Hand-over after the visit: enclosed flat-sheet fiber laser cutter

The customer is a specialist maker of sheet-metal machines that sells through dealers to small job shops. They expect 300 machines a year at a middle price. These shops have little floor and one overhead crane, and the dealer's fitter must be able to service the machine alone.

What it must do:
- Cut steel sheet of 3048 x 1524 mm, up to 1000 kg. The crane lays the whole sheet down outside the cabin.
- Move at 120 m/min and 1.5 g in both directions. At 20 °C, position to 0.05 mm per metre and repeat within 0.05 mm.
- Bring the finished sheet out within 20 s. Cutting may pause during loading; floor matters more.

Limits:
- Cabin with all its fittings, operator's console apart: 5.5 m long, 2.7 m deep. Everything under 2.8 m high.
- Guarded loading area: reaching at most 3.2 m out from the cabin.
- Mass below 5.5 t.
- Workshop air of 10 to 35 °C, with metal dust.

Given connections: 400 V three-phase, 38 kW at most; a 6 kW source with QBH fiber plug; nitrogen at 25 bar; a 250 mm extraction duct to a modest filter; screens with VESA 100. Chiller and filter stand apart. Some dealers will add a free-standing loading frame. It needs two bolting faces 3140 mm apart, 548 mm above the floor, each for six M12 screws in two columns 96 mm apart and three rows at 45 mm.

Safety: laser Class 1 to IEC 60825-1 while cutting, and nobody within reach of anything that moves in the loading area.

The maker welds, paints, machines and assembles, and has press brakes and a sheet laser with a 2.5 m table. Its suppliers cover castings, forgings, extrusions, mouldings, large-part milling, turned parts, electronics and drives.

**Design reasoning**

**What the sheet and the floor ask**

Three cases size the machine: 1000 kg standing outside the cabin, 1.5 g on whatever moves during cutting, and 6 kW of light that must stay inside. I design the table for 11 kN.

**Move the head, not the sheet**

Moving the sheet at 1.5 g takes 1000 x 14.7 = 14.7 kN and twice the sheet's depth of floor. A gantry over a still sheet moves an estimated 303 kg, or 4.5 kN. An arm carried on one side only would save a rail, but its head would hang 3 m from its guide. So a beam runs on two rails 3660 mm apart, one on each side of the table.

**A drawer through the long side**

Two exchanging tables would cut without a pause, but they need a second table's room and mass. The brief prefers floor. A table leaving by the short end would travel over 3 m and stretch the installation to about 8 m. Through the front, 1730 mm is enough: the sheet's rear edge then lies 26 mm before the cabin.

The table runs on rollers in the bed, so it needs no legs on the bay's floor. That costs roller load. Run out, the sheet's weight acts 918 mm before the front rollers and the table's 5 kN about 840 mm before them: 11 x 0.918 + 5 x 0.84 = 14.3 kN m. The hold-down rollers sit 330 mm behind, so each takes 14.3 / 0.33 / 2 = 22 kN, and each front roller about 30 kN. Track rollers of 80 mm are rated 47 kN. Their runners are wear steel of 450 HB, because contact pressure is an estimated 980 MPa.

A worm gearmotor drives two racks through a cross shaft. It gives 85 N m / 0.045 m = 1.9 kN. Inside the cabin, rolling at 2% needs 0.3 kN. Fully out, the four loaded rollers carry 104 kN together and need up to 2.1 kN, which the motor gives only for a short time. Two taper pins lock the table for cutting. Loose toothed slats carry the sheet, since the beam eats them.

**A door that rises only 340 mm**

Hinged doors would sweep the bay. A door lifted wholly clear would top out at 1805 + 1067 = 2872 mm, above the limit. Only the table has to pass, so the door rises 340 mm and stays under the roof, 8 mm below the roof stays. A 27 mm sheet passes 90 mm under its lip. The same gearmotor lifts an estimated 110 kg, 1.1 kN against 1.9 kN, and its brake holds it. It must also be caught if shaft, pin or gear breaks. That is not met: the kind of fall arrester and its place beside the guides must still be worked out. The lower rim is a sensing edge.

**Bed and beam**

The bed is welded from S355 tube, mostly 200 x 200 x 12. A casting with 20 mm walls would add about half a tonne over the 14.8 m of main members, leaving little of the mass limit, and would need a very large pattern. Rail and rack seats are welded on, the bed is stress relieved at 600 °C, and the seats are then milled with shoulders that locate rails and racks.

The beam is a 6063 extrusion, 150 x 220 mm with two diagonal webs. A plain steel box with 6 mm walls weighs about as much (4296 mm² x 3.72 m x 7850 kg/m³ = 125 kg against some 150 kg), but its feet and rail lands must be welded on and relieved. The die puts them in the section, and 300 beams a year pay for it. Feet, lands, shoulders and rail holes are milled from one zero.

The end carriages are 25 mm plates of 6061. A casting would need the same faces milled. The beam is squared on them and screwed tight; only then are the dowel holes reamed in both together, so their distances cannot disagree.

**Drives for 1.5 g**

Each end of the gantry has a 1.8 kW servo, a 4:1 reducer and a pinion that advances 200 mm a turn. At 2 m/s the motor turns at 600 x 4 = 2400 rpm. A 5:1 reducer would take it to 3000 rpm, exactly its limit, with nothing in reserve for control. Peak force is 2 x 28.7 x 4 x 0.95 / 0.0318 = 6.9 kN against 4.5 kN. The carriage, an estimated 43 kg, needs 0.63 kN and has 1.1 kN from a 1 kW servo, also through 4:1. A ball screw would avoid gear backlash, but one over 3 m long would whip at this speed. The reducer's 3 arcmin are 0.028 mm at the pinion, over half the repeatability allowance.

The head moves 100 mm on a 16 x 10 ball screw, with a braked motor so that it cannot drop.

**Slag, fume and stray light**

Sloping 5 mm shields lead slag towards three carts, and the front pair also roofs the table's drive. One open duct along the bed would spread a modest filter's suction over its whole length. Six dampers open only the port near the cut, and one port (44,700 mm²) nearly matches the 250 mm outlet.

The skin is 2 mm sheet, cut, folded and screwed to a tube frame, so one panel can be replaced. Strips and gutters back the seams. Where a panel exceeds our 2.5 m laser table, it is made in shorter pieces. Door panes are OD 6 at 1070 nm. Mesh panels and a light curtain close the bay. The mesh is 20 mm wide, since 30 x 100 mm would be too coarse 0.4 m from the table. Two 12 mm pads behind recesses in the front take the dealers' loading frame. Until then the fitter closes their holes, which would let light out, with twelve M12 x 20 screws from the box of loose parts; the model doesn't have them yet.

**Electrics and lines**

A separate cabinet would cost floor, so drives and source fill the left end bay, walled off and air-conditioned. The gas block hangs outside on the rear wall, where leaking oxygen cannot collect in the cabinet. Drag chains of radius 200 mm lead cables, hoses and fiber to the gantry and carriage; the fiber never bends below 150 mm. The table has its own chain.

**Building and servicing**

The order is bed, duct and shields; table; gantry; enclosure frame; electrics; door; cladding; console; fence and carts. The frame drops over the finished gantry, so the gantry is aligned in the open. Afterwards a locked service door in the right wall reaches the head, the oil pump and the right gantry motor. Z blocks and ball nut are greased by hand.

**Check against the brief**

- Sheet size: met in travel, 3048 x 1524 mm. The locating blocks stand 7 mm above a 3 mm sheet, so beside them the nozzle must stay about 12 mm from the edge.
- 1000 kg: to be tested. The rollers' rating covers it, but the drive's pull at full reach, the track's wear and the table's sag are still open.
- 120 m/min: to be tested. It takes the motors to 2400 of their 3000 rpm.
- 1.5 g: to be tested. Peak force is enough at low speed, but motor torque near 2400 rpm is still open.
- Accuracy: to be tested. The aluminium beam grows about 0.012 mm per metre and kelvin more than the steel sheet, so a warm shop can use up the 0.05 mm in about 4 K.
- Sheet out in 20 s: to be tested under full load. At the drives' speeds it takes about 14 s, with 50 mm of creep at the end of each stroke.
- Cabin: met, 4.93 x 2.39 m with handle and hoses, of 5.5 x 2.7 m. Height: met, 2521 mm of 2800 mm. Bay: met, 2.78 m of 3.2 m.
- Mass: met, 4.8 t of 5.5 t.
- Supply: met; ratings add up to about 26 kW of 38 kW. At 1.5 g and 2 m/s the gantry takes 4.5 x 2 = 9 kW instead of its rated 3.6 kW, which still fits.
- Nitrogen: the gas block is rated 25 bar; the whole line is to be pressure tested.
- Fiber plug, screens, loading frame and extraction duct: met, with a QBH socket, VESA 100 holes, and pads 3140 mm apart and 548 mm up, each with M12 holes in two columns 96 mm apart and three rows at 45 mm. The outlet is 249 mm outside, since a full 250 mm would leave no play in a 250 mm duct.
- Class 1: not met. The carts pass under the front, so the skirt stays open for 155 mm above the floor. That is the main weak spot; a slot of 62 x 11 mm also stays open in front of each table runner, as do gaps of 4 mm beside the door, 10 mm between door and header and 2 mm round the fume outlet. Fixed skirts with baffled air inlets at sides and rear, an interlocked flap in front, strips on header and pillars that lap the door's face, a collar round the outlet, and steel tongues behind the slots, hung loosely on the door so that a hand lifts them, must shut these gaps and have still to be worked out. How long the acrylic panes and steel skins withstand a stray beam isn't shown by OD 6 and must be tested to IEC 60825-4.
- Guarding: not met. Fence and curtain are in place; stopping distances are to be tested. An 85 mm gap stays between fence and cabin, and a strip must close it. An arm can also reach in under the mesh panels, which end 158 mm above the floor, and beside the fence under the cabin's open skirt. From there the table is 0.42 m inward and 0.55 m up, about 0.7 m away, and an arm reaches 0.85 m. The panels must therefore go down to 20 mm, and the fixed skirts must run on under the front pillars. How the panels pass the posts' feet has still to be worked out. Nothing senses a person who has passed the curtain and stands in the bay: a scanner, or a reset button outside the bay, must be added.
- Dust and 10 to 35 °C: wipers, bellows and cabinet cooling are provided; to be tested.
- Service by one fitter: not met. The left gantry motor has no door beside it. It needs an interlocked hatch, whose place beside the cabinet has to be worked out.
- Price: not costed.

Two more weak points stay open. The gantry's end buffers take 2 x 130 J, which stops 303 kg at 1.3 m/s and not at 2 m/s, so full-speed stops depend on powered braking. For a power cut, each end needs dampers for 303 x 2² / 2 = 606 J plus the rotors' energy. Over the present stroke of 25 mm that means at least 606 / 0.025 = 24 kN, so stronger stops or a longer stroke must still be worked out. The table's bearers lie 25 mm below the sheet and will be scarred by the beam, so they must be set lower or get replaceable caps.

The model below has none of the things that must still be added, changed or worked out. Its release waits for all of them.

design.py (build123d, millimetres) builds the pieces and their assembly, and ends with product, the parts list, where each made piece names the folder of its shop programs. Its other words: bodies: what moves as one, the first standing still; joins: how the copies of a body hold; joints: a tree, each at 0 in the pose drawn; stops: copies that meet at the end of a range; couples: gears, screws, belts and cables; cables: drawn only; order: each copy with the way it comes from, and how far; show: about six seconds of the product at work; stands: false if it is held, hung or bolted down; mounted: what a wall, door or bench holds; slings: cloth or cord fast to two bodies; carries: the load of its use; yearly: how many are made in a year; spec: the ratings, loads, sizes and flows of such a product; drives: what moves each axis; tools: tool points with their payload; tolerances: datums, sizes and fits that matter, by piece. Part 1 of 6:

FILE: design.py
"""Enclosed fiber laser cutter for sheets of 3048 x 1524: gantry, pull-out table, lifting door, console and fence."""
import math
from functools import cache
from itertools import cycle

from build123d import *


# x = 0 is the middle of the door, y = 0 the face of the header. Tubes are (width, height, wall), bars (width, height).

# ---------------------------------------------------------------- Enclosure
LEFT, RIGHT, FRONT, BACK = -2590, 2310, 40, 2230
SKIRT, ROOF, LAMP_TIP = 155, 2175, 2521
SKIN, SEAM, LIP, EAVE, CORNER_R = 2, 3, 25, 80, 70
WALL_LIP, SEAM_STRIP, GUTTER, HEADER_STRIP = 22, (60, 3, 2000), (60, 30), (40, 17)  # what shuts the seams from behind against the laser's light
SERVICE_SEAM, SERVICE_PIVOT, HINGE_Z, GUARD_LOCK, GUARD_PLATE_T = 5, 10, (500, 1775), (56, 180, 40), 12  # the right wall's second panel is a door
SIDE_SEAMS, ROOF_SEAMS, ROOF_PITCH, ROOF_NOTCH, ROOF_SCREW_INSET = (415, 1165, 1915), (280, 1215, 2150), 810, (14, 40), 55
OPENING = 1980  # half the width of header and blue front
HEADER_Z, HEADER_SEAMS, HEADER_TOP, HEADER_LIP, HEADER_RETURN = 1800, (-375, 1230), 45, 12, 60
KEYHOLE_X, KEYHOLE_Z, KEYHOLE_W = 1880, (1818, 1950, 2040), (34, 50)
APRON_Z, APRON_LIP, APRON_RETURN = 733, 36, 100
RECESS_X, RECESS_Z, RECESS, NOTCH_W, NOTCH_Z = 1570, 548, (200, 160, 4), 62, 701
BUTTON_X, BUTTON_Z, BUTTON_PITCH, BUTTON_D, BUTTONS = 2110, 1194, 61, 22, 5
STOP_BUTTON_AT, DISPLAY_AT, DISPLAY, LAMP_AT = (2172, 1450), (2135, 1577), (130, 102), (-2540, 92)
FRAME, FRAME_INSET, PURLIN, COLUMN = (50, 50, 5), 52, (50, 100, 5), (50, 100, 5)  # walls that take M5
ROOF_STAY, HEADER_RAIL = (50, 20, 3), (50, 10)
SILL_Z, TOP_Z = SKIRT + SKIN, ROOF - SKIN
WALL_H, WALL_Z = ROOF - SKIRT, (ROOF + SKIRT) / 2
END_X, REAR_Y = (LEFT + FRAME_INSET, RIGHT - FRAME_INSET), BACK - FRAME_INSET
FRAME_Y = (FRONT + FRAME_INSET - FRAME[0] / 2, REAR_Y + FRAME[0] / 2)
FRAME_X = (END_X[0] + FRAME[0] / 2, END_X[1] - FRAME[0] / 2)
ROOF_X = [LEFT + EAVE, *((LEFT + RIGHT) / 2 + k * ROOF_PITCH for k in range(-2, 3)), RIGHT - EAVE]
REAR_PANEL_W = (RIGHT - LEFT - 2 * EAVE) / 6
CABINET_X, CABINET_Y, CABINET_Z, CABINET_DOOR_TOP = -2230, (44, 1145, 2226), (210, 2030), 2120  # the left bay holds the electrics
ENTRY, WALL_ENTRY_AT, REAR_ENTRY_AT = (200, 90), ((670, 760), (520, 1200)), (-2380, 260)  # cable entry plates
GAS_BLOCK, GAS_X, GAS_BLOCK_Z, GAS_ENTRY_Z = (200, 110, 100), -2020, 700, 420  # on the outside of the rear wall, in the open air
WIRE_DUCT, CEILING_Z, ROOF_DUCT_X = (760, 40, 60), 2110, ((-1250, -400, 750, 1600), (-1500, 0))

# ---------------------------------------------------------------- Door
DOOR_HALF, DOOR_Y, DOOR_Z, DOOR_LIFT, DOOR_PANEL = 1976, 24, (738, 1805), 340, 792
WINDOW_Z, PANE_T, DOOR_SKIN = (1312, 1610), 4, 1.5
EDGE, EDGE_LIP = (35, 55, 4), (3, 26)  # the sensing edge is the door's whole lower rim; its sealing lip laps behind the blue front
DOOR_TUBE, DOOR_STILE = (35, 35, 2), (80, 60, 6)
DOOR_GUIDE_X, DOOR_BLOCK_Z, DOOR_SHAFT_Z, HANGER_X = 1945, (1260, 1660), 1730, 1815
GUIDE_LUG, GUIDE_HOLE, GUIDE_WASHER, GUIDE_PLAY, GUIDE_FLOAT, DOOR_SWITCH_LEAD = (65, 90, 12), 9, (5.3, 15, 1.2), 0.15, 1.5, 3
DOOR_BACK, DOOR_RACK_Y, DOOR_RACK_Z = DOOR_Y + DOOR_STILE[1], 57, (1340, 1762)

# ---------------------------------------------------------------- Fence
FENCE_X, FENCE_Y, FENCE_PITCH, FENCE_H = 2050, -75, 890, 2520
POST, COLLAR, COLLAR_H, COLLAR_Z, POST_CAP_T = (60, 60, 3), (70, 70, 4), 60, 150, 3
FENCE_FOOT, FENCE_FOOT_T, ANCHOR_X = (200, 65), 4, 78
MESH_TUBE, MESH_Z, MESH_PITCH, MESH_WIRE = (20, 20, 1.5), (158, 2505), (30, 100), (2, 3)  # the pitch as drawn; the mesh bought is 20 wide
CURTAIN_Z, CURTAIN_W, CURTAIN_GAP = (160, 1225), 40, 8
MESH_W = FENCE_PITCH - COLLAR[0]

# ---------------------------------------------------------------- Console
ARM_AT, ARM_Z, ARM_REACH, ARM_ANGLE, ARM_TUBE, ARM_JOINT_D = (2190, 115), 2300, 540, -45, (70, 6), 80
ELBOW_Z, SWIVEL_Z, SOCKET, ARM_BOLT = 2157, (1931, 1850), 40, 32
SCREEN, SCREEN_Z, SCREEN_TILT, SCREEN_GAP, VESA = (530, 322, 40), 1726, 9, 22, 100
CARRIER_W, CARRIER_T, CARRIER_R, CARRIER_Y, SHELF_Z = 260, 6, 14, -60, 1050
SHELF, MOUSE_TRAY, RING_D, RING_DROP, RING_T = (450, 220, 14), (180, 190, 14), (112, 92), 45, 6
SHELF_STAY = (60, 8, 580)

# ---------------------------------------------------------------- Bed
SHEET, SHEET_Y, SHEET_T = (3048, 1524), 180, 3
GIRDER_X, GIRDER_Y, GIRDER_TOP, GIRDER_TAIL, GIRDER_CAP_T = 1880, (140, 2150), 950, 2195, 6
BED_TUBE, BED_SILL, RIDGE_BEAM, ROLLER_BEAM = (200, 200, 12), (200, 150, 10), (100, 200, 8), (150, 150, 10)
CROSS_Y, CROSS_TOP, BED_POST_Y = (350, 1890), 465, (350, 865, 1375, 1890)
FOOT_X, FOOT_Y, FOOT_PLATE = 1940, (200, 830, 1460, 2090), (100, 25, 200)
RIDGE_X, CART_X, ROLLER_BEAM_X, ROLLER_BEAM_Y = 555, 1110, 1564, (70, 2080)
PAD, LUG, LUG_Y, BRACKET_T = (210, 180, 12), (120, 25, 450), (130, 460, 1235, 2015), 12
SHIELD_T, SHIELD_Z, SHIELD_LEAN, SHIELD_HALF = 5, 170, 20, 1470
HOOD, FRONT_SHIELD_L = ((SHEET_Y - 25, 777), (255, 757)), 1486  # the front shield's upper part roofs the table's drive
DUCT_Y, DUCT_TOP, DUCT_T, PORT, PORT_PITCH, PORT_Z, DAMPER_STROKE = (1845, 1977), 750, 2, (300, 150), 490, 606, 50
OUTLET_X, OUTLET_D, OUTLET_END = 490, 249, 2260  # a 250 mm duct slips over it
CART_Y, CART_SECTION, CASTOR_X, CASTOR_H = (225, 1925), ((230, 30), (305, 100), (390, 100), (390, 148)), 350, 100
ROLLER_TOP = CROSS_TOP + ROLLER_BEAM[1]
LUG_X, ZONE_Y = ROLLER_BEAM_X + ROLLER_BEAM[0] / 2, (CROSS_Y[0] + BED_TUBE[0] / 2, CROSS_Y[1] - BED_TUBE[0] / 2)
BEARING_X, GEARBOX_X = ROLLER_BEAM_X - ROLLER_BEAM[0] / 2 - BRACKET_T, 2

# ---------------------------------------------------------------- Table
TABLE_Y, TABLE_Z, TABLE_TRAVEL, TABLE_HALF, TABLE_SHAFT_Y = (70, 2220), 770, 1730, 1535, 128  # run out, the whole sheet lies before the header
TABLE_SIDE, TABLE_END, TABLE_END_Y, RUNNER, RUNNER_X = (60, 140, 6), (80, 120, 6), (110, 1775), (49, 64), 1604  # the runners are milled all round
BEARER, BEARER_PITCH, COMB_Y, COMB_H, COMB_T = (10, 120), 770, (220, 942, 1664), 100, 5
SLAT, SLAT_PITCH, SLAT_TOP, SLAT_SEAT, TOOTH, SLATS_A_COMB = (1560, 80, 3), 70, 935, 35, (40, 15), 11
# Run out with 11 kN, the table puts 30 kN on each front roller and 22 kN on each hold-down roller: 980 MPa on a track that yields at 2000.
ROLLER_D, ROLLER_FLANGE, ROLLER_STUD, ROLLER_PITCH, ROLLER_COLLAR, ROLLER_SHIM, SIDE_PLAY, HOLD_DOWN_PLAY = 80, 8, 30, 3.5, 35, 2, 1.5, 0.5
DOG, DOG_Z, DOG_HOLES, TABLE_SWITCH_LEAD, TABLE_RACK_L = (100, 40, 40), 885, (-36, -8), 3, 1875  # the switches see the dog in the last millimetres of each stroke
LOCK_PIN, LOCK_DEPTH, LOCK_STROKE, LOCK_CYLINDER_L = 20, 18, 25, 55
LOCATOR, LOCATOR_X, PUSHER_X, PUSHER_Y, PUSHER_GAP = (50, 90, 35), (-1190, 1190), (-1050, 0, 1050), (-31, 95), 30
TABLE_CHAIN, TABLE_CHAIN_R, TABLE_CHAIN_X, TABLE_CHAIN_Y, TABLE_TRAY_Y = (40, 30), 125, -1750, (1250, 1530, 2120), (300, 1570)  # y: bend, fixed end, moving end
TABLE_TOP, RUNNER_Z, LOCK_Z = TABLE_Z + TABLE_SIDE[1], TABLE_Z - RUNNER[1], TABLE_Z - RUNNER[1] / 2
TABLE_END_Z, TABLE_ARM_Z, DOG_Y = TABLE_TOP - TABLE_END[1] / 2, TABLE_TOP + 12, (LUG_Y[0] + LUG_Y[3] + TABLE_TRAVEL) / 2

# ---------------------------------------------------------------- Gantry, with y from the optical axis
GANTRY_Y, Z_STROKE, NOZZLE_Z, FOCUS = 940, 100, 936, 12
OVERRUN, BUFFER_STROKE = 5, 25  # free way to the buffers, and what they give; rails, racks and bellows allow for both
Y_RAIL_X, Y_SEAT, Y_RACK_SEAT, Y_BLOCK_Y, Y_PINION_X = 1830, (50, 25), (30, 40), (120, 310), 1935
Y_SEAT_L, SHOULDER_H, BEAM_SHOULDER_H, BEAM_STOCK, BEAM_RELIEF = 1900, 4, 3, 0.5, 2.5  # rails and racks lie against machined shoulders
TRUCK_X, TRUCK_Y, TRUCK_T, TRUCK_Z, DOWEL, DOWEL_DEPTH = (1785, 2005), (70, 385), 25, GIRDER_TOP + Y_SEAT[1] + 45, (10, 35), 20
BEAM, BEAM_HALF, BEAM_FACE, BEAM_FLANGE, BEAM_RACK_PAD = (150, 220), 1860, 191.5, (28, 16), 4
X_RAIL_Z, X_BLOCK_X, X_RACK_Y, X_RACK_L, Y_RACK_L = (1095, 1220), 65, 205, 3200, 1750
CARRIAGE, CARRIAGE_Z, CARRIAGE_FACE, CHANNEL, SHELF_BACK = (220, 400, 30), 1040, 121.5, (70, 14), 335
SLIDE, SLIDE_Z, SLIDE_FACE, Z_RAIL_X, Z_BLOCK_Z, Z_RAIL_L = (170, 312, 16), 90, 75.5, 62, (149, 339), 380
SCREW_Y, NUT_Z, NUT_HOUSING, BEARING_BRACKET, LANTERN = 113.5, 279, (60, 42, 45), (140, 82, 30), (82, 70)
LANTERN_GAP = 0.4  # the lantern stands on the bearings' outer rings, clear of the bracket
HEAD_HOLES = [(x, z) for x in (-50, 50) for z in (111, 189)]  # the cutting head's four M6 holes, from the nozzle's tip
REDUCER_PLATE, MESH_SLOT, CHEEK_T, HOUSING_TOP, HOUSING_FRONT = (130, 190, 15), (45, 78), 4, 1600, (-55, 1230)
# End stops: block, height of the buffers' axis, their places across, the screws' thread, length and places. Buffers: diameter, length, stud.
STOPS = {"Y": ((55, 50, 60), 32, (0,), 8, 75, [(x, y) for x in (-17, 17) for y in (-14, 14)]), "X": ((70, 40, 35), 19, (-18, 18), 8, 40, [(0, -10), (0, 10)]),
         "Table": ((50, 40, 35), 19, (0,), 6, 40, [(x, y) for x in (-17, 17) for y in (-10, 10)]), "Door": ((50, 40, 35), 22, (0,), 6, 40, [(-16, -10), (-16, 10)])}
BUFFERS = {"Y": (50, 40, 10), "X": (32, 40, 8), "Table": (32, 40, 8), "Door": (20, 20, 6)}
Y_STOP_X, Y_STRIKER, X_STRIKER, X_STRIKER_X = 1932, (50, 50, 60), (30, 70, 36), 93
SWITCH_L, SWITCH_GAP, SWITCH_PLATE, Y_SWITCH_Z, X_SWITCH, X_SWITCH_Y = 65, 2.5, (44, 120, 4), 985, (20, 40, 30), 317
OILER, Y_OILER_Y, X_OILER_X, PLEAT_SPARE = (24, 28), 190, -60, 1.1
CHAIN, CHAIN_R, Y_CHAIN_X, Y_CHAIN_Y, X_CHAIN_Y, X_TRAY_Z = (100, 50), 200, -2100, 130, 408, 1080
Y_CHAIN_RUN, X_CHAIN_RUN, FIBER_R, FIBER_Y = 440, 830, 150, 510
TRUCK_TOP, BEAM_FOOT_X = TRUCK_Z + TRUCK_T, TRUCK_X[0] - 5
BEAM_Y, BEAM_TOP, CARRIAGE_TOP = BEAM_FACE + BEAM[0] / 2, TRUCK_TOP + BEAM[1], CARRIAGE_Z + CARRIAGE[1]
MOTOR_SHELF_Z = BEAM_TOP + BEAM_RACK_PAD + 30
Y_RANGE = (SHEET_Y - GANTRY_Y, SHEET_Y + SHEET[1] - GANTRY_Y)
CHAIN_HOLES, CHAIN_END_T = [(0, -30), (0, 30)], 7
CHAIN_H = 2 * CHAIN_R + CHAIN[1] + CHAIN_END_T
Y_TRAY_Z, X_CHAIN_TOP = TRUCK_TOP - CHAIN_H - SKIN, X_TRAY_Z + SKIN + CHAIN_H
TABLE_CHAIN_HOLES, TABLE_CHAIN_H = [(0, -8), (0, 8)], 2 * TABLE_CHAIN_R + TABLE_CHAIN[1] + CHAIN_END_T
TABLE_TRAY_Z = TABLE_ARM_Z - TABLE_CHAIN_H - SKIN

# ---------------------------------------------------------------- Catalogue sizes
# Profile guides to ISO 12090. Rail: width, height, hole pitch, screw, counterbore depth. Block: width, length, height, holes along and across.
RAILS = {30: (28, 26, 80, 8, 12), 25: (23, 22, 60, 6, 9), 20: (20, 17.5, 60, 5, 8.5)}
BLOCKS = {30: (60, 97.4, 45, 40, 40), 25: (48, 84, 40, 35, 35), 20: (44, 77.5, 30, 36, 32)}
# Racks by module: height, pitch line and hole line from the back, screw. Their pinions have 30 teeth.
RACKS, RACK_PITCH, PINION_R = {2: (24, 22, 8, 6), 3: (29, 26, 9, 8)}, 125, {2: 100 / math.pi, 3: 45}
# Servo motors: flange, pilot, bolt circle, screw, shaft, shaft length, body length, flange thickness.
SERVOS = {"Y": (130, 110, 145, 8, 22, 50, 170, 14), "X": (80, 70, 90, 6, 19, 35, 140, 10), "Z": (60, 50, 70, 5, 14, 30, 155, 8)}
REDUCER_PILOT, REDUCER_BOLTS, REDUCER_L, REDUCER_RATIO, BALL_LEAD = 80, 100, 120, 4, 10
SHAFT_D, HUB_D, WORM_BOLTS, WORM_PIN_Z, FLANGE_BOLTS, CYLINDER_BOLTS = 25, 45, 85, 148, 99, 32.5
CLEARANCE = {3: 3.4, 4: 4.5, 4.8: 5.5, 5: 5.5, 6: 6.6, 8: 9, 10: 11, 12: 13.5}
MOUNTING_HOLE = {**CLEARANCE, 6: 7}  # in rails and racks: size 25 and module 2 are sold with holes of 7, ISO 273 coarse
PITCH = {3: 0.5, 4: 0.7, 5: 0.8, 6: 1, 8: 1.25, 10: 1.5, 12: 1.75, 24: 3}
HEADS = {"ISO4762": {3: (5.5, 3), 4: (7, 4), 5: (8.5, 5), 6: (10, 6), 8: (13, 8), 10: (16, 10), 12: (18, 12)},
         "ISO7380": {3: (5.7, 1.65), 4: (7.6, 2.2), 5: (9.5, 2.75), 6: (10.5, 3.3), 8: (14, 4.4)}, "TAPPING": {4.8: (9.1, 4)}}
RIVET_NUTS = {5: (7, 13), 6: (9, 15), 8: (11, 18)}  # hole and length
# Units on the cabinet's mounting plates: what is bought, (width, height, depth), (y, z), grams, finish.
DEVICES = {
    "Left Y drive": ("EtherCAT servo drive 400 V 2 kW, 8.4 A, 21 A peak, 24 V logic, dynamic brake, safe stop SS1", (90, 200, 180), (330, 1750), 2600, "dark grey plastic"),
    "Right Y drive": ("EtherCAT servo drive 400 V 2 kW, 8.4 A, 21 A peak, 24 V logic, dynamic brake, safe stop SS1", (90, 200, 180), (450, 1750), 2600, "dark grey plastic"),
    "X drive": ("EtherCAT servo drive 400 V 1 kW, 3.5 A, 11 A peak, 24 V logic, dynamic brake, safe stop SS1", (70, 200, 170), (570, 1750), 1900, "dark grey plastic"),
    "Z drive": ("EtherCAT servo drive 400 V 0.5 kW, 1.9 A, 5.7 A peak, 24 V logic and brake output, safe stop SS1", (55, 200, 150), (680, 1750), 1500, "dark grey plastic"),
    "Height controller": ("capacitive height controller 24 V 10 W, EtherCAT", (110, 150, 50), (930, 1750), 700, "black paint"),
    "Computer": ("fanless industrial PC 24 V 90 W with cutting controller", (260, 180, 90), (420, 1380), 3800, "black paint"),
    "Bus terminal": ("EtherCAT I/O terminal 24 V, 32 inputs, 32 outputs 0.5 A, 2 analogue inputs and outputs 0 to 10 V", (220, 100, 70), (720, 1380), 900, "light grey plastic"),
    "Safety controller": ("two-channel safety controller 24 V 6 W with delayed outputs 2 A", (135, 110, 115), (980, 1380), 500, "yellow plastic"),
    "Power supply": ("power supply 400 V to 24 V 20 A", (85, 125, 130), (330, 1050), 1400, "aluminium"),
    "Dump valve": ("two-channel safety exhaust valve with soft start 24 V 4 W, 8 bar", (70, 110, 80), (400, 480), 900, "aluminium"),
    "Air valves": ("valve terminal, eight 5/2 valves 24 V 1 W, 8 bar", (190, 90, 60), (400, 720), 900, "light grey plastic"),
    "Isolator": ("main isolator 400 V 100 A with circuit breaker 80 A", (110, 160, 90), (2040, 1750), 1500, "light grey plastic"),
    "Mains filter": ("EMC filter 400 V 30 A", (70, 250, 120), (1780, 1750), 1800, "aluminium"),
    "Breakers": ("row of circuit breakers 400 V, 63 A, 25 A, 2 x 4 A, 2 x 6 A", (320, 90, 75), (1400, 1750), 2200, "white plastic"),
    "Contactors": ("pair of safety contactors 400 V 32 A, coils 24 V", (110, 110, 120), (1330, 1380), 1200, "dark grey plastic"),
    "Drive breakers": ("row of motor circuit breakers 400 V, 2 x 10 A, 4 x 4 A", (270, 90, 75), (1400, 1190), 1900, "white plastic"),
    "Door starter": ("inverter starter 400 V 0.75 kW with encoder input, motor protection, brake rectifier and safe torque off", (70, 140, 130), (1500, 1380), 1100, "light grey plastic"),
    "Table starter": ("inverter starter 400 V 0.75 kW with encoder input, motor protection, brake rectifier and safe torque off", (70, 140, 130), (1600, 1380), 1100, "light grey plastic"),
    "Terminals": ("terminal rail with earth bar and fused 24 V ways, 400 V 100 A", (420, 60, 55), (1400, 1050), 1600, "light grey plastic"),
    "Air conditioner": ("cabinet air conditioner 230 V 600 W with thermostat and condenser hood", (300, 620, 240), (1980, 1040), 27000, "light grey paint"),
}
SOURCE, SOURCE_X, BOARD, BOARD_AT, BOARD_HOLES, STANDOFF = (190, 950, 482), -2380, (100, 80, 1.6), (620, 1050), (45, 35), 10
HOOD_DEPTH, HOOD_H, FIBER_HOLE = (60, 228), 560, 50
BOARD_PLUGS = [(-30, -28), (0, -28), (30, -28)]  # supply, inputs, valves
INPUT_CLAMP, COUPLING_CLAMPS = (18.5, 8, 100), [(10.5, 4, 27), (10.5, 4, 55)]  # where the heads of the clamping screws bear

PX, NX, PY, NY, UP, DOWN = (Vector(v) for v in ((1, 0, 0), (-1, 0, 0), (0, 1, 0), (0, -1, 0), (0, 0, 1), (0, 0, -1)))
SIDES = (-1, 1)


# ================================================================ Where every copy stands
AT, SCREWS = {}, {}


def place(origin, z=UP, y=None):
    """A place whose z and y point these ways; y is upward, or to the rear on a level face."""
    y = y or (UP if abs(z.Z) < 0.5 else PY)
    return Location(Plane(origin, x_dir=y.cross(z), z_dir=z))


def mid(pair):
    return (pair[0] + pair[1]) / 2


def span(pair):
    return pair[1] - pair[0]


def row(count, pitch):
    return [(k - (count - 1) / 2) * pitch for k in range(count)]


def grid(a, b):
    return [(i * a, j * b) for i in SIDES for j in SIDES]


def square(circle):
    return grid(circle / math.sqrt(8), circle / math.sqrt(8))


def stations(length, pitch):
    return row(int((length - 16) // pitch) + 1, pitch)


def on(piece, points, z=0, way=UP):
    """Places at these points of every copy of a piece, looking this way in the piece."""
    return [at * place((x, y, z), way) for at in AT[piece] for x, y in points]


def screws(name, size, places):
    standard, thread = size.split()
    d, length = (float(v) for v in thread.lstrip("M").split("x"))
    SCREWS[name], AT[name] = (size, standard, d, length), places


def guide(name, size, length, rails, blocks):
    AT[f"{name} rail"], AT[f"{name} block"] = rails, blocks
    _, height, pitch, d, sunk = RAILS[size]
    screws(f"{name} rail screw", f"ISO4762 M{d}x{size}", on(f"{name} rail", [(x, 0) for x in stations(length, pitch)], height - sunk))


def block_screws(name, size, length, grip):
    _, _, height, along, across = BLOCKS[size]
    screws(f"{name} block screw", f"ISO4762 M{RAILS[size][3]}x{length}", on(f"{name} block", grid(along / 2, across / 2), height + grip))


def stop_back(axis):
    """From the tip of a buffer to the middle of its block."""
    return BUFFERS[axis][1] + STOPS[axis][0][1] / 2


def rack(name, module, length, places):
    AT[name] = places
    height, _, line, d = RACKS[module]
    screws(f"{name} screw", f"ISO4762 M{d}x{20 + 5 * module}", on(name, [(x, line) for x in stations(length, RACK_PITCH)], height - d - 1))


GANTRY = Pos(0, GANTRY_Y, 0)
HEAD = Pos(0, GANTRY_Y, NOZZLE_Z + Z_STROKE)

# ---- Bed
BED_POST_Z = (SILL_Z + BED_SILL[1], GIRDER_TOP - BED_TUBE[1])
Y_RAIL_SPARE = BLOCKS[30][1] / 2 + OVERRUN + BUFFER_STROKE
Y_RAIL_Y = (SHEET_Y + Y_BLOCK_Y[0] - Y_RAIL_SPARE, SHEET_Y + SHEET[1] + Y_BLOCK_Y[1] + Y_RAIL_SPARE)
Y_RACK_X, Y_RACK_Y = Y_PINION_X - PINION_R[2] - RACKS[2][1], SHEET_Y + SHEET[1] / 2 + BEAM_Y
RACK_BACK = RACKS[2][2] - 1  # from the middle of the rack's seat to its shoulder
AT["Foot plate"] = [place((s * (GIRDER_X + FOOT_PLATE[2] / 2), y, SILL_Z - FOOT_PLATE[1] / 2), s * PX) for s in SIDES for y in FOOT_Y]
AT["Bed sill"] = [place((s * GIRDER_X, mid(GIRDER_Y), SILL_Z + BED_SILL[1] / 2), s * PY) for s in SIDES]
AT["Bed post"] = [Pos(s * GIRDER_X, y, mid(BED_POST_Z)) for s in SIDES for y in BED_POST_Y]
AT["Girder"] = [place((s * GIRDER_X, (GIRDER_Y[0] + GIRDER_TAIL) / 2, GIRDER_TOP - BED_TUBE[1] / 2), PY) for s in SIDES]
AT["Girder cap"] = [place((s * GIRDER_X, y, GIRDER_TOP - BED_TUBE[1] / 2), way) for s in SIDES for y, way in ((GIRDER_Y[0], NY), (GIRDER_TAIL, PY))]
AT["Cross beam"] = [place((0, y, CROSS_TOP - BED_TUBE[1] / 2), PX) for y in CROSS_Y]
AT["Ridge beam"] = [place((s * RIDGE_X, mid(ZONE_Y), CROSS_TOP - RIDGE_BEAM[1] / 2), PY) for s in SIDES]
AT["Roller beam"] = [place((s * ROLLER_BEAM_X, mid(ROLLER_BEAM_Y), CROSS_TOP + ROLLER_BEAM[1] / 2), PY) for s in SIDES]
AT["Rail pad"] = [place((s * RECESS_X, ROLLER_BEAM_Y[0], RECESS_Z), NY) for s in SIDES]
AT["Roller lug"] = [Pos(s * (LUG_X + LUG[1] / 2), y, CROSS_TOP) * Rot(0, 0, 90) for s in SIDES for y in LUG_Y]
TABLE_SHAFT_Z = TABLE_Z - RACKS[3][1] - PINION_R[3]
AT["Bearing bracket"] = [place((x, TABLE_SHAFT_Y, TABLE_SHAFT_Z), PX) for x in (-BEARING_X - BRACKET_T, BEARING_X)]
AT["Gearbox bracket"] = [place((GEARBOX_X, TABLE_SHAFT_Y, TABLE_SHAFT_Z), PX)]
AT["Rail seat"] = [place((s * Y_RAIL_X, mid(Y_RAIL_Y), GIRDER_TOP + Y_SEAT[1] / 2), s * PY) for s in SIDES]
AT["Rack seat"] = [place((s * (Y_RACK_X + RACK_BACK), Y_RACK_Y, GIRDER_TOP + Y_RACK_SEAT[1] / 2), s * PY) for s in SIDES]
AT["Levelling foot"] = [Pos(s * FOOT_X, y, 0) for s in SIDES for y in FOOT_Y]
AT["Foot nut"] = [at * place((0, 0, SILL_Z - FOOT_PLATE[1]), DOWN) for at in AT["Levelling foot"]]

# ---- Heat shields, fume duct and scrap carts
AT["Ridge shield"] = [place((s * RIDGE_X, mid(ZONE_Y), 0), PY) for s in SIDES]
AT["Side shield"] = [place((s * ROLLER_BEAM_X, mid(ZONE_Y), ROLLER_TOP), -s * PY) for s in SIDES]
AT["Front shield"] = [place((s * FRONT_SHIELD_L / 2, CROSS_Y[0], CROSS_TOP), PX) for s in SIDES]
screws("Shield screw", "ISO4762 M8x20", [Pos(s * ROLLER_BEAM_X, mid(ZONE_Y) + y, ROLLER_TOP + SHIELD_T) for s in SIDES for y in row(3, 500)]
       + [Pos(s * FRONT_SHIELD_L / 2 + x, CROSS_Y[0] + 55, CROSS_TOP + SHIELD_T) for s in SIDES for x in row(3, 550)])
PORTS = row(6, PORT_PITCH)
AT["Duct back"], AT["Outlet duct back"] = ([place((s * SHIELD_HALF / 2, 0, 0), PX)] for s in SIDES)
AT["Duct front"] = [place((s * SHIELD_HALF / 2, 0, 0), PX) for s in SIDES]
AT["Duct end"] = [place((x, 0, 0), PX) for x in (-SHIELD_HALF - DUCT_T, SHIELD_HALF)]
DUCT_SCREW_X = [s * SHIELD_HALF / 2 + x for s in SIDES for x in row(3, 640)]
screws("Duct back screw", "ISO4762 M6x16", [Pos(x, DUCT_Y[1] - 23, CROSS_TOP + DUCT_T) for x in DUCT_SCREW_X])
screws("Duct front screw", "ISO4762 M6x16", [Pos(x, DUCT_Y[0] - 20, CROSS_TOP + DUCT_T) for x in DUCT_SCREW_X])
screws("Duct top screw", "TAPPING 4.8x13", [Pos(x, DUCT_Y[1] + 16, DUCT_TOP + DUCT_T) for x in DUCT_SCREW_X])
AT["Damper cylinder"] = AT["Damper rod"] = [place((x, DUCT_Y[1], PORT_Z), PY) for x in PORTS]
DAMPER_ROD_L = span(DUCT_Y) - DUCT_T - 3
AT["Damper"] = on("Damper rod", [(0, 0)], -DAMPER_ROD_L, DOWN)
screws("Damper cylinder screw", "ISO4762 M6x12", on("Damper cylinder", grid(CYLINDER_BOLTS / 2, CYLINDER_BOLTS / 2), -DUCT_T, DOWN))
screws("Damper screw", "ISO7380 M6x12", on("Damper", [(0, 0)], 3))
AT["Outlet flange"] = AT["Outlet"] = [place((OUTLET_X, DUCT_Y[1], PORT_Z), PY)]
screws("Outlet screw", "TAPPING 4.8x13", on("Outlet flange", grid(148, 105), DUCT_T))
AT["Cart tray"] = [place((x, mid(CART_Y), 0), PY) for x in row(3, CART_X)]
AT["Cart end"] = [place((x, y, 0), way) for x in row(3, CART_X) for y, way in zip(CART_Y, (NY, PY))]
AT["Cart handle"] = [place((x, CART_Y[0] - 3, 105), UP) for x in row(3, CART_X)]
AT["Castor"] = AT["Castor wheel"] = [Pos(x + s * CASTOR_X, y, 0) for x in row(3, CART_X) for s in SIDES for y in (CART_Y[0] + 45, CART_Y[1] - 45)]

# ---- Table
AT["Track roller stud"] = AT["Track roller"] = [place((s * (LUG_X - ROLLER_SHIM), y, RUNNER_Z - ROLLER_D / 2), -s * PX) for s in SIDES for y in LUG_Y] \
    + [place((s * (LUG_X - ROLLER_SHIM), LUG_Y[1], TABLE_Z + ROLLER_D / 2 + HOLD_DOWN_PLAY), -s * PX) for s in SIDES]
AT["Roller shim"] = on("Track roller stud", [(0, 0)], -ROLLER_SHIM)  # sets the play between the flanges and the runners
AT["Roller nut"] = on("Roller shim", [(0, 0)], -LUG[1], DOWN)
AT["Table side"] = [place((s * (TABLE_HALF + TABLE_SIDE[0] / 2), mid(TABLE_Y), TABLE_Z + TABLE_SIDE[1] / 2), PY) for s in SIDES]
AT["Runner"] = [place((s * RUNNER_X, mid(TABLE_Y), TABLE_Z - RUNNER[1] / 2), PY) for s in SIDES]
AT["Table front"], AT["Table back"] = ([place((0, y, TABLE_END_Z), PX)] for y in TABLE_END_Y)
AT["Bearer"] = [place((x, mid(TABLE_END_Y), TABLE_END_Z), PY) for x in row(3, BEARER_PITCH)]
AT["Comb"] = [place((x, y + COMB_T / 2, SLAT_TOP - SLAT[1] + SLAT_SEAT), NY) for x in row(4, BEARER_PITCH) for y in COMB_Y]
AT["Slat"] = [place((x - SLAT[2] / 2, COMB_Y[1], SLAT_TOP - SLAT[1]), PX) for x in row(4 * SLATS_A_COMB, SLAT_PITCH)]
rack("Table rack", 3, TABLE_RACK_L, [place((s * (RUNNER_X - RUNNER[0] / 2), TABLE_Y[0] + TABLE_RACK_L / 2, TABLE_Z), -s * PX, DOWN) for s in SIDES])
AT["Dog"] = [place((s * (TABLE_HALF + TABLE_SIDE[0]), DOG_Y, DOG_Z), s * PX, s * UP) for s in SIDES]
screws("Dog screw", "ISO4762 M8x40", on("Dog", [(x, 0) for x in DOG_HOLES], DOG[2] - 9))
AT["Lock cylinder"] = AT["Lock pin"] = [place((s * (LUG_X + LUG[1]), LUG_Y[2], LOCK_Z), s * PX) for s in SIDES]
screws("Lock cylinder screw", "ISO4762 M6x35", on("Lock cylinder", grid(CYLINDER_BOLTS / 2, CYLINDER_BOLTS / 2), -LUG[1], DOWN))
AT["Locating block"] = [Pos(x, SHEET_Y - LOCATOR[1] / 2, TABLE_TOP) for x in LOCATOR_X]
AT["Side locating block"] = [Pos(-SHEET[0] / 2 - 30, SHEET_Y + 300, TABLE_TOP)]
screws("Locating screw", "ISO4762 M6x35", on("Locating block", [(-12, -20), (12, -20)], LOCATOR[2] - 7) + on("Side locating block", [(-11, -12), (-11, 12)], LOCATOR[2] - 7))
AT["Pusher cylinder"] = AT["Pusher"] = [Pos(x, TABLE_END_Y[1], TABLE_TOP) for x in PUSHER_X]
screws("Pusher screw", "ISO4762 M6x40", on("Pusher cylinder", [(-28, 0), (28, 0)], 32))
AT["Sheet"] = [Pos(0, SHEET_Y + SHEET[1] / 2, SLAT_TOP)]

# ---- Table and door drives: a worm gearmotor on a cross shaft with two pinions
DOOR_RACK_X, DOOR_SHAFT_Y = DOOR_HALF - DOOR_STILE[0], DOOR_RACK_Y + RACKS[3][1] + PINION_R[3]
TABLE_RACK_X = RUNNER_X - RUNNER[0] / 2
for name, y, z, rack_x, bearing_x, bolts, way in (("Table", TABLE_SHAFT_Y, TABLE_SHAFT_Z, TABLE_RACK_X, BEARING_X, UP, NX),
                                                  ("Door", DOOR_SHAFT_Y, DOOR_SHAFT_Z, DOOR_RACK_X, HANGER_X, PY, PX)):
    AT[f"{name} shaft"] = [place((0, y, z), PX)]
    AT[f"{name} gearmotor"] = AT[f"{name} gearmotor sleeve"] = [place((-way.X * GEARBOX_X, y, z), way, way.X * UP)]
    AT[f"{name} bearing"] = AT[f"{name} bearing ring"] = [place((s * bearing_x, y, z), -s * PX, bolts) for s in SIDES]
    AT[f"{name} pinion"] = [place((s * (rack_x - 30), y, z), s * PX) for s in SIDES]
    AT[f"{name} pin"] = [at * place((0, -HUB_D / 2, z), PY) for piece, z in (("pinion", -15), ("gearmotor", WORM_PIN_Z)) for at in AT[f"{name} {piece}"]]
    AT[f"{name} set screw"] = [at * place((0, SHAFT_D / 2 + 6, 31.5), PY) for at in AT[f"{name} bearing"]]
    screws(f"{name} bearing screw", "ISO4762 M12x25", on(f"{name} bearing", [(s * FLANGE_BOLTS / 2, 0) for s in SIDES], 13))
    screws(f"{name} gearmotor screw", "ISO4762 M8x25", on(f"{name} gearmotor", square(WORM_BOLTS), -BRACKET_T, DOWN))

# ---- Y axis
Y_RAIL_Z, REDUCER_Z = GIRDER_TOP + Y_SEAT[1], TRUCK_TOP + REDUCER_PLATE[2]
guide("Y", 30, span(Y_RAIL_Y), [place((s * Y_RAIL_X, mid(Y_RAIL_Y), Y_RAIL_Z), UP, NX) for s in SIDES],
      [GANTRY * place((s * Y_RAIL_X, y, Y_RAIL_Z), UP, NX) for s in SIDES for y in Y_BLOCK_Y])
block_screws("Y", 30, 25, TRUCK_T - 9)
rack("Y rack", 2, Y_RACK_L, [place((s * Y_RACK_X, Y_RACK_Y, GIRDER_TOP + Y_RACK_SEAT[1]), UP, s * PX) for s in SIDES])
AT["Left truck"], AT["Right truck"] = ([GANTRY * Pos(s * mid(TRUCK_X), mid(TRUCK_Y), TRUCK_Z)] for s in SIDES)
AT["Beam"] = [GANTRY * place((0, BEAM_Y, TRUCK_TOP), PX)]
FLANGE_Y = [BEAM_Y + s * (BEAM[0] / 2 + BEAM_FLANGE[0] / 2) for s in SIDES]
screws("Beam screw", "ISO4762 M8x35", [GANTRY * Pos(s * x, y, TRUCK_TOP + BEAM_FLANGE[1]) for s in SIDES for x in (1798, 1846) for y in FLANGE_Y])
AT["Beam dowel"] = [GANTRY * Pos(s * 1822, y, TRUCK_Z + 6) for s in SIDES for y in FLANGE_Y]
AT["Beam end plate"] = [GANTRY * place((x, 0, 0), PX) for x in (-BEAM_HALF - CHEEK_T, BEAM_HALF)]
screws("Beam end screw", "ISO4762 M6x16", [GANTRY * place((s * (BEAM_HALF + CHEEK_T), BEAM_FACE + 12, TRUCK_TOP + z), s * PX) for s in SIDES for z in (30, 70, 195)])

# ---- X axis
X_RAIL_L = SHEET[0] + 2 * (X_BLOCK_X + OVERRUN + BUFFER_STROKE) + BLOCKS[25][1]
guide("X", 25, X_RAIL_L, [GANTRY * place((0, BEAM_FACE, z), NY) for z in X_RAIL_Z], [GANTRY * place((s * X_BLOCK_X, BEAM_FACE, z), NY) for z in X_RAIL_Z for s in SIDES])
block_screws("X", 25, 30, CARRIAGE[2] - 7)
rack("X rack", 2, X_RACK_L, [GANTRY * Pos(0, X_RACK_Y, BEAM_TOP + BEAM_RACK_PAD)])
CARRIAGE_BACK, X_PINION_Y = CARRIAGE_FACE + CARRIAGE[2], X_RACK_Y + RACKS[2][1] + PINION_R[2]
AT["Carriage"] = [GANTRY * place((0, CARRIAGE_BACK, CARRIAGE_Z + CARRIAGE[1] / 2), NY)]
AT["Motor shelf"] = [GANTRY * Pos(0, (CARRIAGE_BACK + SHELF_BACK) / 2, MOTOR_SHELF_Z)]
screws("Motor shelf screw", "ISO4762 M8x40", [GANTRY * place((s * x, CARRIAGE_FACE + 9, MOTOR_SHELF_Z + TRUCK_T / 2), NY) for s in SIDES for x in (43.5, 95)])

# ---- Servo, reducer and pinion, twice for Y and once for X
for axis, stacks in (("Y", [GANTRY * Pos(s * Y_PINION_X, BEAM_Y, REDUCER_Z) for s in SIDES]),
                     ("X", [GANTRY * Pos(0, X_PINION_Y, MOTOR_SHELF_Z + TRUCK_T + REDUCER_PLATE[2]) * Rot(0, 0, 90)])):
    for piece in ("reducer", "reducer input", "reducer output", "pinion"):
        AT[f"{axis} {piece}"] = stacks
    AT[f"{axis} motor"] = AT[f"{axis} motor shaft"] = [at * Pos(0, 0, REDUCER_L) for at in stacks]
    screws(f"{axis} clamp screw", "ISO4762 M6x20", [at * place(INPUT_CLAMP, PY) for at in stacks])
    screws(f"{axis} motor screw", f"ISO4762 M{SERVOS[axis][3]}x25", on(f"{axis} motor", square(SERVOS[axis][2]), SERVOS[axis][7]))
AT["Reducer plate"] = [at * Pos(0, 0, -REDUCER_PLATE[2]) for at in AT["Y reducer"] + AT["X reducer"]]
screws("Reducer screw", "ISO4762 M6x16", on("Reducer plate", square(REDUCER_BOLTS), 7, DOWN))
AT["Mesh washer"] = on("Reducer plate", grid(*MESH_SLOT), REDUCER_PLATE[2])
screws("Mesh screw", "ISO4762 M8x35", on("Mesh washer", [(0, 0)], 1.6))

# ---- Z axis and cutting head
guide("Z", 20, Z_RAIL_L, [GANTRY * place((s * Z_RAIL_X, CARRIAGE_FACE, CARRIAGE_Z + 1 + Z_RAIL_L / 2), NY, NX) for s in SIDES],
      [HEAD * place((s * Z_RAIL_X, CARRIAGE_FACE, z), NY, NX) for s in SIDES for z in Z_BLOCK_Z])
block_screws("Z", 20, 16, SLIDE[2] - 6)
SLIDE_BACK, BRACKET_TOP = SLIDE_FACE + SLIDE[2], CARRIAGE_TOP + BEARING_BRACKET[2]
AT["Slide"] = [HEAD * place((0, SLIDE_BACK, SLIDE_Z + SLIDE[1] / 2), NY)]
AT["Nut housing"] = AT["Ball nut"] = [HEAD * Pos(0, SCREW_Y, NUT_Z)]
screws("Ball nut screw", "ISO4762 M5x20", on("Ball nut", square(38), -10, DOWN))
screws("Nut housing screw", "ISO4762 M6x20", [HEAD * place((x, SLIDE_FACE + 7, NUT_Z + NUT_HOUSING[2] / 2 + z), NY) for x, z in grid(22, 11)])
AT["Screw bracket"] = [GANTRY * Pos(0, SCREW_Y, CARRIAGE_TOP)]
for piece in ("Ball screw", "Screw bearing", "Screw bearing ring", "Screw lock nut", "Coupling"):
    AT[piece] = [GANTRY * Pos(0, SCREW_Y, BRACKET_TOP)]
AT["Lantern"] = [GANTRY * Pos(0, SCREW_Y, BRACKET_TOP + LANTERN_GAP)]
screws("Coupling screw", "ISO4762 M4x12", [AT["Coupling"][0] * place(at, PY) for at in COUPLING_CLAMPS])
AT["Z motor"] = AT["Z motor shaft"] = on("Lantern", [(0, 0)], LANTERN[1])
screws("Z motor screw", "ISO4762 M5x90", on("Z motor", square(SERVOS["Z"][2]), SERVOS["Z"][7]))
screws("Screw bracket screw", "ISO4762 M8x45", [GANTRY * Pos(s * 55, CARRIAGE_FACE + 15, BRACKET_TOP) for s in SIDES])
AT["Z stop bar"] = [GANTRY * place((0, CARRIAGE_BACK - 25, CARRIAGE_Z - 5), PX)]
screws("Z stop screw", "ISO4762 M6x20", [GANTRY * place((s * 45, CARRIAGE_FACE + 15, CARRIAGE_Z - 10), DOWN) for s in SIDES])
for piece in ("Cutting head", "Focus lens", "Head window", "Ceramic ring", "Lock ring", "Nozzle", "Fiber plug", "Fiber nut"):
    AT[piece] = [HEAD]
screws("Head screw", "ISO4762 M6x20", [HEAD * place((x, SLIDE_FACE - 5.5, z), NY) for x, z in HEAD_HOLES])
screws("Earth screw", "ISO7380 M5x12", [HEAD * place((72, SLIDE_FACE, 230), NY)])
AT["Height amplifier"] = [HEAD * place((-66, SLIDE_FACE, 255), NY)]
screws("Amplifier screw", "ISO4762 M4x12", on("Height amplifier", [(0, -38), (0, 38)], 2))
CHEEK_X = CARRIAGE[0] / 2 + CHEEK_T
AT["Cheek"] = [GANTRY * place((x, 0, 0), PX) for x in (-CHEEK_X, CARRIAGE[0] / 2)]
screws("Cheek screw", "ISO7380 M5x12", [GANTRY * place((s * CHEEK_X, CARRIAGE_FACE + 15, z), s * PX) for s in SIDES for z in (CARRIAGE_Z + 12, 1360, 1420)])
AT["Z cover"] = [GANTRY * place((0, HOUSING_FRONT[0] - 5, (HOUSING_FRONT[1] + HOUSING_TOP) / 2), PY)]
screws("Z cover screw", "ISO7380 M4x8", [GANTRY * place((s * (CHEEK_X + SKIN), HOUSING_FRONT[0] + 13, z), s * PX) for s in SIDES for z in (HOUSING_FRONT[1] + 40, HOUSING_TOP - 40)])

# ---- Bellows, drag chains and oil pump
BELLOWS_X, BELLOWS_Z = 60, GIRDER_TOP - 22
Y_BELLOWS_L, X_BELLOWS_L = GANTRY_Y + TRUCK_Y[0] - GIRDER_Y[0] + GIRDER_CAP_T + 2, BEAM_HALF - CHEEK_X
BELLOWS_HANDS, BELLOWS_TAB = {"Y bellows": 1, "Mirrored Y bellows": -1}, (60, -12)  # the side that hangs down faces the table
for name, hand in BELLOWS_HANDS.items():
    AT[name] = [GANTRY * place((e * hand * GIRDER_X, y, 0), e * PY) for e, y in zip(SIDES, TRUCK_Y)]
screws("Truck bellows screw", "ISO7380 M4x10", [at * place((hand * x, TRUCK_TOP + 2, -8), PY) for name, hand in BELLOWS_HANDS.items() for at in AT[name] for x in BELLOWS_TAB])
screws("Girder bellows screw", "ISO7380 M4x8", [at for name in BELLOWS_HANDS for at in on(name, [(s * BELLOWS_X, BELLOWS_Z) for s in SIDES], Y_BELLOWS_L)])
X_BELLOWS_HOLES = [(165, 1337), (220, 1337)]
AT["X bellows"] = [GANTRY * place((x, 0, 0), PX) for x in (-BEAM_HALF, CHEEK_X)]
screws("X bellows screw", "ISO7380 M4x6", on("X bellows", X_BELLOWS_HOLES, 2) + on("X bellows", X_BELLOWS_HOLES, X_BELLOWS_L - 2, DOWN))
Y_TRAY_Y, X_TRAY_X = (760, 2000), (-1770, 1640)
AT["Y tray"] = [place((-GIRDER_X - BED_TUBE[0] / 2, mid(Y_TRAY_Y), Y_TRAY_Z), PY)]
screws("Y tray screw", "ISO4762 M8x16", [place((-GIRDER_X - BED_TUBE[0] / 2 - SKIN, y, Y_TRAY_Z + 85), NX) for y in BED_POST_Y[1:]])
AT["X tray"] = [GANTRY * place((X_TRAY_X[0] + k * span(X_TRAY_X) / 4, BEAM_FACE + BEAM[0], X_TRAY_Z), PX) for k in (1, 3)]
screws("X tray screw", "ISO7380 M6x12", [at * place((SKIN, 85, z), PX) for at in AT["X tray"] for z in row(3, 720)])
AT["Y chain"] = [place((Y_CHAIN_X, GANTRY_Y + Y_CHAIN_Y, Y_TRAY_Z + SKIN), PX)]
AT["X chain"] = [GANTRY * place((0, X_CHAIN_Y, X_TRAY_Z + SKIN), NY)]
AT["Table tray"] = [place((BED_TUBE[0] / 2 - GIRDER_X, mid(TABLE_TRAY_Y), TABLE_TRAY_Z), NY)]
screws("Table tray screw", "ISO7380 M6x16", [place((BED_TUBE[0] / 2 - GIRDER_X + SKIN, y, TABLE_TRAY_Z + 85), PX) for y in BED_POST_Y[:3]])
AT["Table chain"] = [place((TABLE_CHAIN_X, TABLE_CHAIN_Y[1], TABLE_TRAY_Z + SKIN), NX)]
screws("Chain screw", "ISO7380 M6x8", [AT[f"{axis} chain"][0] * place((x, -SKIN, z), NY) for axis, holes in (("Y", CHAIN_HOLES), ("X", CHAIN_HOLES), ("Table", TABLE_CHAIN_HOLES)) for x, z in holes])
AT["Y chain end"], AT["X chain end"] = ([AT[f"{axis} chain"][0] * place((0, CHAIN_H, 0), PY, UP)] for axis in "YX")
AT["Table chain end"] = [AT["Table chain"][0] * place((-span(TABLE_CHAIN_Y[1:]), TABLE_CHAIN_H, 0), PY, UP)]
screws("Chain arm screw", "ISO7380 M6x10", on("Y chain end", CHAIN_HOLES, 4) + on("X chain end", CHAIN_HOLES, 4) + on("Table chain end", TABLE_CHAIN_HOLES, 4))
AT["Table chain arm"] = [place((-TABLE_HALF, TABLE_CHAIN_Y[2], 0), PY)]
screws("Table chain arm screw", "ISO7380 M6x12", [place((4 - TABLE_HALF, TABLE_CHAIN_Y[2] + y, TABLE_END_Z), PX) for y in row(2, 30)])
AT["Y chain arm"] = [GANTRY * Pos(Y_CHAIN_X, Y_CHAIN_Y, TRUCK_TOP)]
OIL_WAY = (-68, 172)  # through the motor shelf to the X blocks
AT["Oil pump"] = [GANTRY * Pos(Y_PINION_X, Y_CHAIN_Y, TRUCK_TOP)]
AT["Rack oiler"] = [GANTRY * place((s * (Y_PINION_X - PINION_R[2] + OILER[0] / 2), Y_OILER_Y, TRUCK_Z), DOWN) for s in SIDES] \
    + [GANTRY * place((X_OILER_X, X_RACK_Y + RACKS[2][1] + OILER[0] / 2, MOTOR_SHELF_Z), DOWN)]
screws("Truck top screw", "ISO4762 M6x16", [GANTRY * Pos(s * Y_PINION_X + x, Y_CHAIN_Y, TRUCK_TOP + 4) for s in SIDES for x in (-52, 52)])
AT["X chain arm"] = [GANTRY * place((0, SHELF_BACK, 0), PX)]
screws("X chain arm screw", "ISO4762 M6x16", [GANTRY * place((s * 25, SHELF_BACK + 4, MOTOR_SHELF_Z + TRUCK_T / 2), PY) for s in SIDES])

# ---- End stops: each block's y points at what it stops
DOOR_RAIL_Z = (DOOR_BLOCK_Z[0] - BLOCKS[20][1] / 2 - DOOR_LIFT - OVERRUN, DOOR_BLOCK_Z[1] + BLOCKS[20][1] / 2 + OVERRUN)
Y_ENDS, X_END = (SHEET_Y + TRUCK_Y[0], SHEET_Y + SHEET[1] + TRUCK_Y[1]), SHEET[0] / 2 + X_STRIKER_X + X_STRIKER[0] / 2  # where the strikers' faces come to
AT["Y striker"] = [GANTRY * place((s * Y_STOP_X, y - e * Y_STRIKER[1] / 2, TRUCK_Z), DOWN) for s in SIDES for e, y in zip(SIDES, TRUCK_Y)]

AT["X striker"] = [GANTRY * place((s * X_STRIKER_X, CARRIAGE_BACK, mid(X_RAIL_Z)), PY) for s in SIDES]
screws("Y striker screw", "ISO4762 M8x30", on("Y striker", grid(12, 12), 9 - TRUCK_T, DOWN))
screws("X striker screw", "ISO4762 M8x35", on("X striker", [(0, y) for y in STOPS["X"][2]], 9 - CARRIAGE[2], DOWN))
AT["Y stop"] = [place((s * Y_STOP_X, y + e * (OVERRUN + stop_back("Y")), GIRDER_TOP), UP, -e * PY) for s in SIDES for e, y in zip(SIDES, Y_ENDS)]
AT["X stop"] = [GANTRY * place((e * (X_END + OVERRUN + stop_back("X")), BEAM_FACE + 2, mid(X_RAIL_Z)), NY, -e * PX) for e in SIDES]
DOG_ENDS = (DOG_Y - TABLE_TRAVEL - DOG[0] / 2, DOG_Y + DOG[0] / 2)  # creeping, the dogs come to rest just on their buffers
AT["Table stop"] = [place((s * LUG_X, y + e * stop_back("Table"), DOG_Z), -s * PX, -e * PY) for s in SIDES for e, y in zip(SIDES, DOG_ENDS)]
AT["Door stop"] = [place((s * DOOR_GUIDE_X, DOOR_BACK, z + e * stop_back("Door")), PY, -e * UP) for s in SIDES for e, z in zip(SIDES, DOOR_RAIL_Z)]
for axis, (block, level, across, d, length, holes) in STOPS.items():
    screws(f"{axis} stop screw", f"ISO4762 M{d}x{length}", on(f"{axis} stop", holes, block[2] - (d + 1) * (axis != "Y")))
    AT[f"{axis} buffer"] = [at * place((x, block[1] / 2, level), PY) for at in AT[f"{axis} stop"] for x in across]

# ---- Limit switches: each looks sideways at what passes it, or on Z down at the slide's top, and stands in nothing's way
Y_SWITCH_X, GIRDER_SIDE = -Y_STOP_X - Y_STRIKER[0] / 2 - SWITCH_GAP, -GIRDER_X - BED_TUBE[0] / 2
AT["Y limit switch"] = [place((Y_SWITCH_X, y + e * OVERRUN / 2, Y_SWITCH_Z), PX) for e, y in zip(SIDES, Y_ENDS)]
AT["Switch plate"] = on("Y limit switch", [(0, 15 - SWITCH_PLATE[1] / 2)], GIRDER_SIDE - Y_SWITCH_X - SWITCH_PLATE[2])
AT["Y switch nut"] = on("Y limit switch", [(0, 0)], GIRDER_SIDE - Y_SWITCH_X) + on("Y limit switch", [(0, 0)], GIRDER_SIDE - Y_SWITCH_X - SWITCH_PLATE[2], DOWN)
screws("Switch plate screw", "ISO4762 M6x16", on("Switch plate", [(x, 15 - SWITCH_PLATE[1] / 2) for x in row(2, 22)], 0, DOWN))
AT["X limit switch"] = [GANTRY * Pos(s * (SHEET[0] / 2 + CHEEK_X + OVERRUN / 2), X_SWITCH_Y, BEAM_TOP) for s in SIDES]  # under the motor shelf's way
screws("X switch screw", "ISO4762 M4x35", on("X limit switch", [(0, y) for y in row(2, 26)], X_SWITCH[2] - 5))
TABLE_SWITCH_X = TABLE_HALF + TABLE_SIDE[0] + DOG[2] + SWITCH_GAP
AT["Table limit switch"] = [place((-TABLE_SWITCH_X, y - e * TABLE_SWITCH_LEAD, DOG_Z), PX) for e, y in zip(SIDES, DOG_ENDS)]
AT["Table switch nut"] = on("Table limit switch", [(0, 0)], TABLE_SWITCH_X - LUG_X - LUG[1], DOWN)
AT["Z limit switch"] = [GANTRY * place((58, SLIDE_FACE + 8, CARRIAGE_TOP + 1), DOWN)]
AT["Z switch nut"] = on("Z limit switch", [(0, 0)], 1 - BEARING_BRACKET[2], DOWN)

# ---- Enclosure frame
COLUMN_X, COLUMN_Y, SILL_MID, TOP_MID = OPENING + COLUMN[0] / 2, FRAME_Y[0] + COLUMN[1] / 2, SILL_Z + FRAME[1] / 2, TOP_Z - FRAME[1] / 2
COLUMN_OUT, ARM_END, POST_Z = OPENING + COLUMN[0], 2015, (SILL_Z + FRAME[1], TOP_Z - FRAME[1])
CABINET_POST_Z = (POST_Z[0], TOP_Z - PURLIN[1] - FRAME[1])
STAY_Y = (HEADER_TOP + HEADER_RAIL[0] / 2, ROOF_SEAMS[0] - PURLIN[0] / 2)
AT["End sill"] = [place((x, mid(FRAME_Y), SILL_MID), PY) for x in END_X]
AT["Rear sill"] = [place((mid(FRAME_X), REAR_Y, SILL_MID), PX)]
AT["Left front rail"] = [place(((FRAME_X[0] - COLUMN_OUT) / 2, FRONT + FRAME_INSET, z), PX, way) for z, way in ((SILL_MID, DOWN), (TOP_MID, UP))]
AT["Right front sill"] = [place(((FRAME_X[1] + COLUMN_OUT) / 2, FRONT + FRAME_INSET, SILL_MID), PX)]
AT["Left outrigger"] = [place(((FRAME_X[0] - ARM_END) / 2, y, SILL_MID), PX) for y in FOOT_Y]
AT["Right outrigger"] = [place(((FRAME_X[1] + ARM_END) / 2, y, SILL_MID), PX) for y in FOOT_Y]
AT["Frame post"] = [Pos(x, y, mid(POST_Z)) for x in END_X for y in (FRONT + FRAME_INSET, SIDE_SEAMS[1], REAR_Y)] + [Pos(END_X[1], SIDE_SEAMS[2], mid(POST_Z))]
AT["Left column"], AT["Right column"] = ([Pos(s * COLUMN_X, COLUMN_Y, (SILL_Z + TOP_Z) / 2)] for s in SIDES)
AT["Cabinet post"] = [Pos(CABINET_X + FRAME[0] / 2, y, mid(CABINET_POST_Z)) for y in FOOT_Y]
AT["Cabinet rail"] = [place((CABINET_X + FRAME[0] / 2, mid(GIRDER_Y), CABINET_POST_Z[1] + FRAME[1] / 2), PY)]
AT["Left top rail"], AT["Right top rail"] = ([place((x, mid(FRAME_Y), TOP_MID), PY)] for x in END_X)
AT["Rear top rail"] = [place((mid(FRAME_X), FRAME_Y[1] - PURLIN[1] / 2, TOP_MID), PX)]
AT["Front purlin"], AT["Middle purlin"] = ([place((mid(FRAME_X), y, TOP_Z - PURLIN[1] / 2), PX)] for y in ROOF_SEAMS[:2])
AT["Roof stay"] = [place((x, mid(STAY_Y), TOP_Z - ROOF_STAY[1] / 2), PY) for x in row(5, 965)]
AT["Header rail"] = [place((0, STAY_Y[0] - HEADER_RAIL[0] / 2, TOP_Z - HEADER_RAIL[1] / 2), PX)]
AT["Arm plate"] = [Pos(*ARM_AT, TOP_Z - BRACKET_T)]
AT["Hanger"] = [place((x, DOOR_SHAFT_Y, DOOR_SHAFT_Z), PX) for x in (-HANGER_X - BRACKET_T, -GEARBOX_X - BRACKET_T, HANGER_X)]
AT["Seam strip"] = [place((LEFT + EAVE + k * REAR_PANEL_W, FRAME_Y[1] + SEAM_STRIP[1] / 2, WALL_Z)) for k in range(1, 7)] \
    + [place((END_X[1] + (FRAME[0] + SEAM_STRIP[1]) / 2, SIDE_SEAMS[0], WALL_Z), UP, PX)]
GUTTER_Y = {"Front gutter": (ROOF_SEAMS[0] + PURLIN[0] / 2, ROOF_SEAMS[1] - PURLIN[0] / 2), "Rear gutter": (ROOF_SEAMS[1] + PURLIN[0] / 2, FRAME_Y[1] - PURLIN[1])}
for name, ends in GUTTER_Y.items():
    AT[name] = [place((x, mid(ends), TOP_Z - GUTTER[1]), PY) for x in (*ROOF_X[1:-1], FRAME_X[1] - GUTTER[0] / 2)]
AT["Guide lug"] = [place((s * (OPENING - GUIDE_LUG[0] / 2), DOOR_BACK + BLOCKS[20][2], z), PY, s * UP) for s in SIDES for z in DOOR_BLOCK_Z]
screws("Frame screw", "ISO4762 M10x25", [Pos(s * 2052, y, SILL_Z + FRAME[2]) for s in SIDES for y in FOOT_Y])

# ---- Door
STILE_Z = (DOOR_Z[0] + EDGE[1], DOOR_Z[1])
DOOR_MID_Y, POST_X = DOOR_Y + DOOR_TUBE[0] / 2, row(4, DOOR_PANEL)
AT["Door stile"] = [Pos(s * (DOOR_HALF - DOOR_STILE[0] / 2), DOOR_Y + DOOR_STILE[1] / 2, mid(STILE_Z)) for s in SIDES]
AT["Door beam"] = [place((0, DOOR_MID_Y, z - e * DOOR_TUBE[1] / 2), PX) for e, z in zip(SIDES, STILE_Z)]
AT["Door mullion"] = [Pos(x, DOOR_MID_Y, mid(STILE_Z)) for x in POST_X]
AT["Window bar"] = [place((x, DOOR_MID_Y, z), PX) for x in row(3, DOOR_PANEL) for z in WINDOW_Z]
DOOR_END_X = (POST_X[3] + 1, DOOR_HALF)
AT["Door end skin"] = [place((s * mid(DOOR_END_X), DOOR_Y, mid(STILE_Z)), NY) for s in SIDES]
AT["Door lower skin"] = [place((x, DOOR_Y, (STILE_Z[0] + WINDOW_Z[0]) / 2), NY) for x in row(3, DOOR_PANEL)]
AT["Door upper skin"] = [place((x, DOOR_Y, (DOOR_Z[1] + WINDOW_Z[1]) / 2), NY) for x in row(3, DOOR_PANEL)]
AT["Pane"] = [place((x, DOOR_Y, mid(WINDOW_Z)), NY) for x in row(3, DOOR_PANEL)]
AT["Sensing edge"] = [place((0, DOOR_Y - DOOR_SKIN, STILE_Z[0]), PX)]
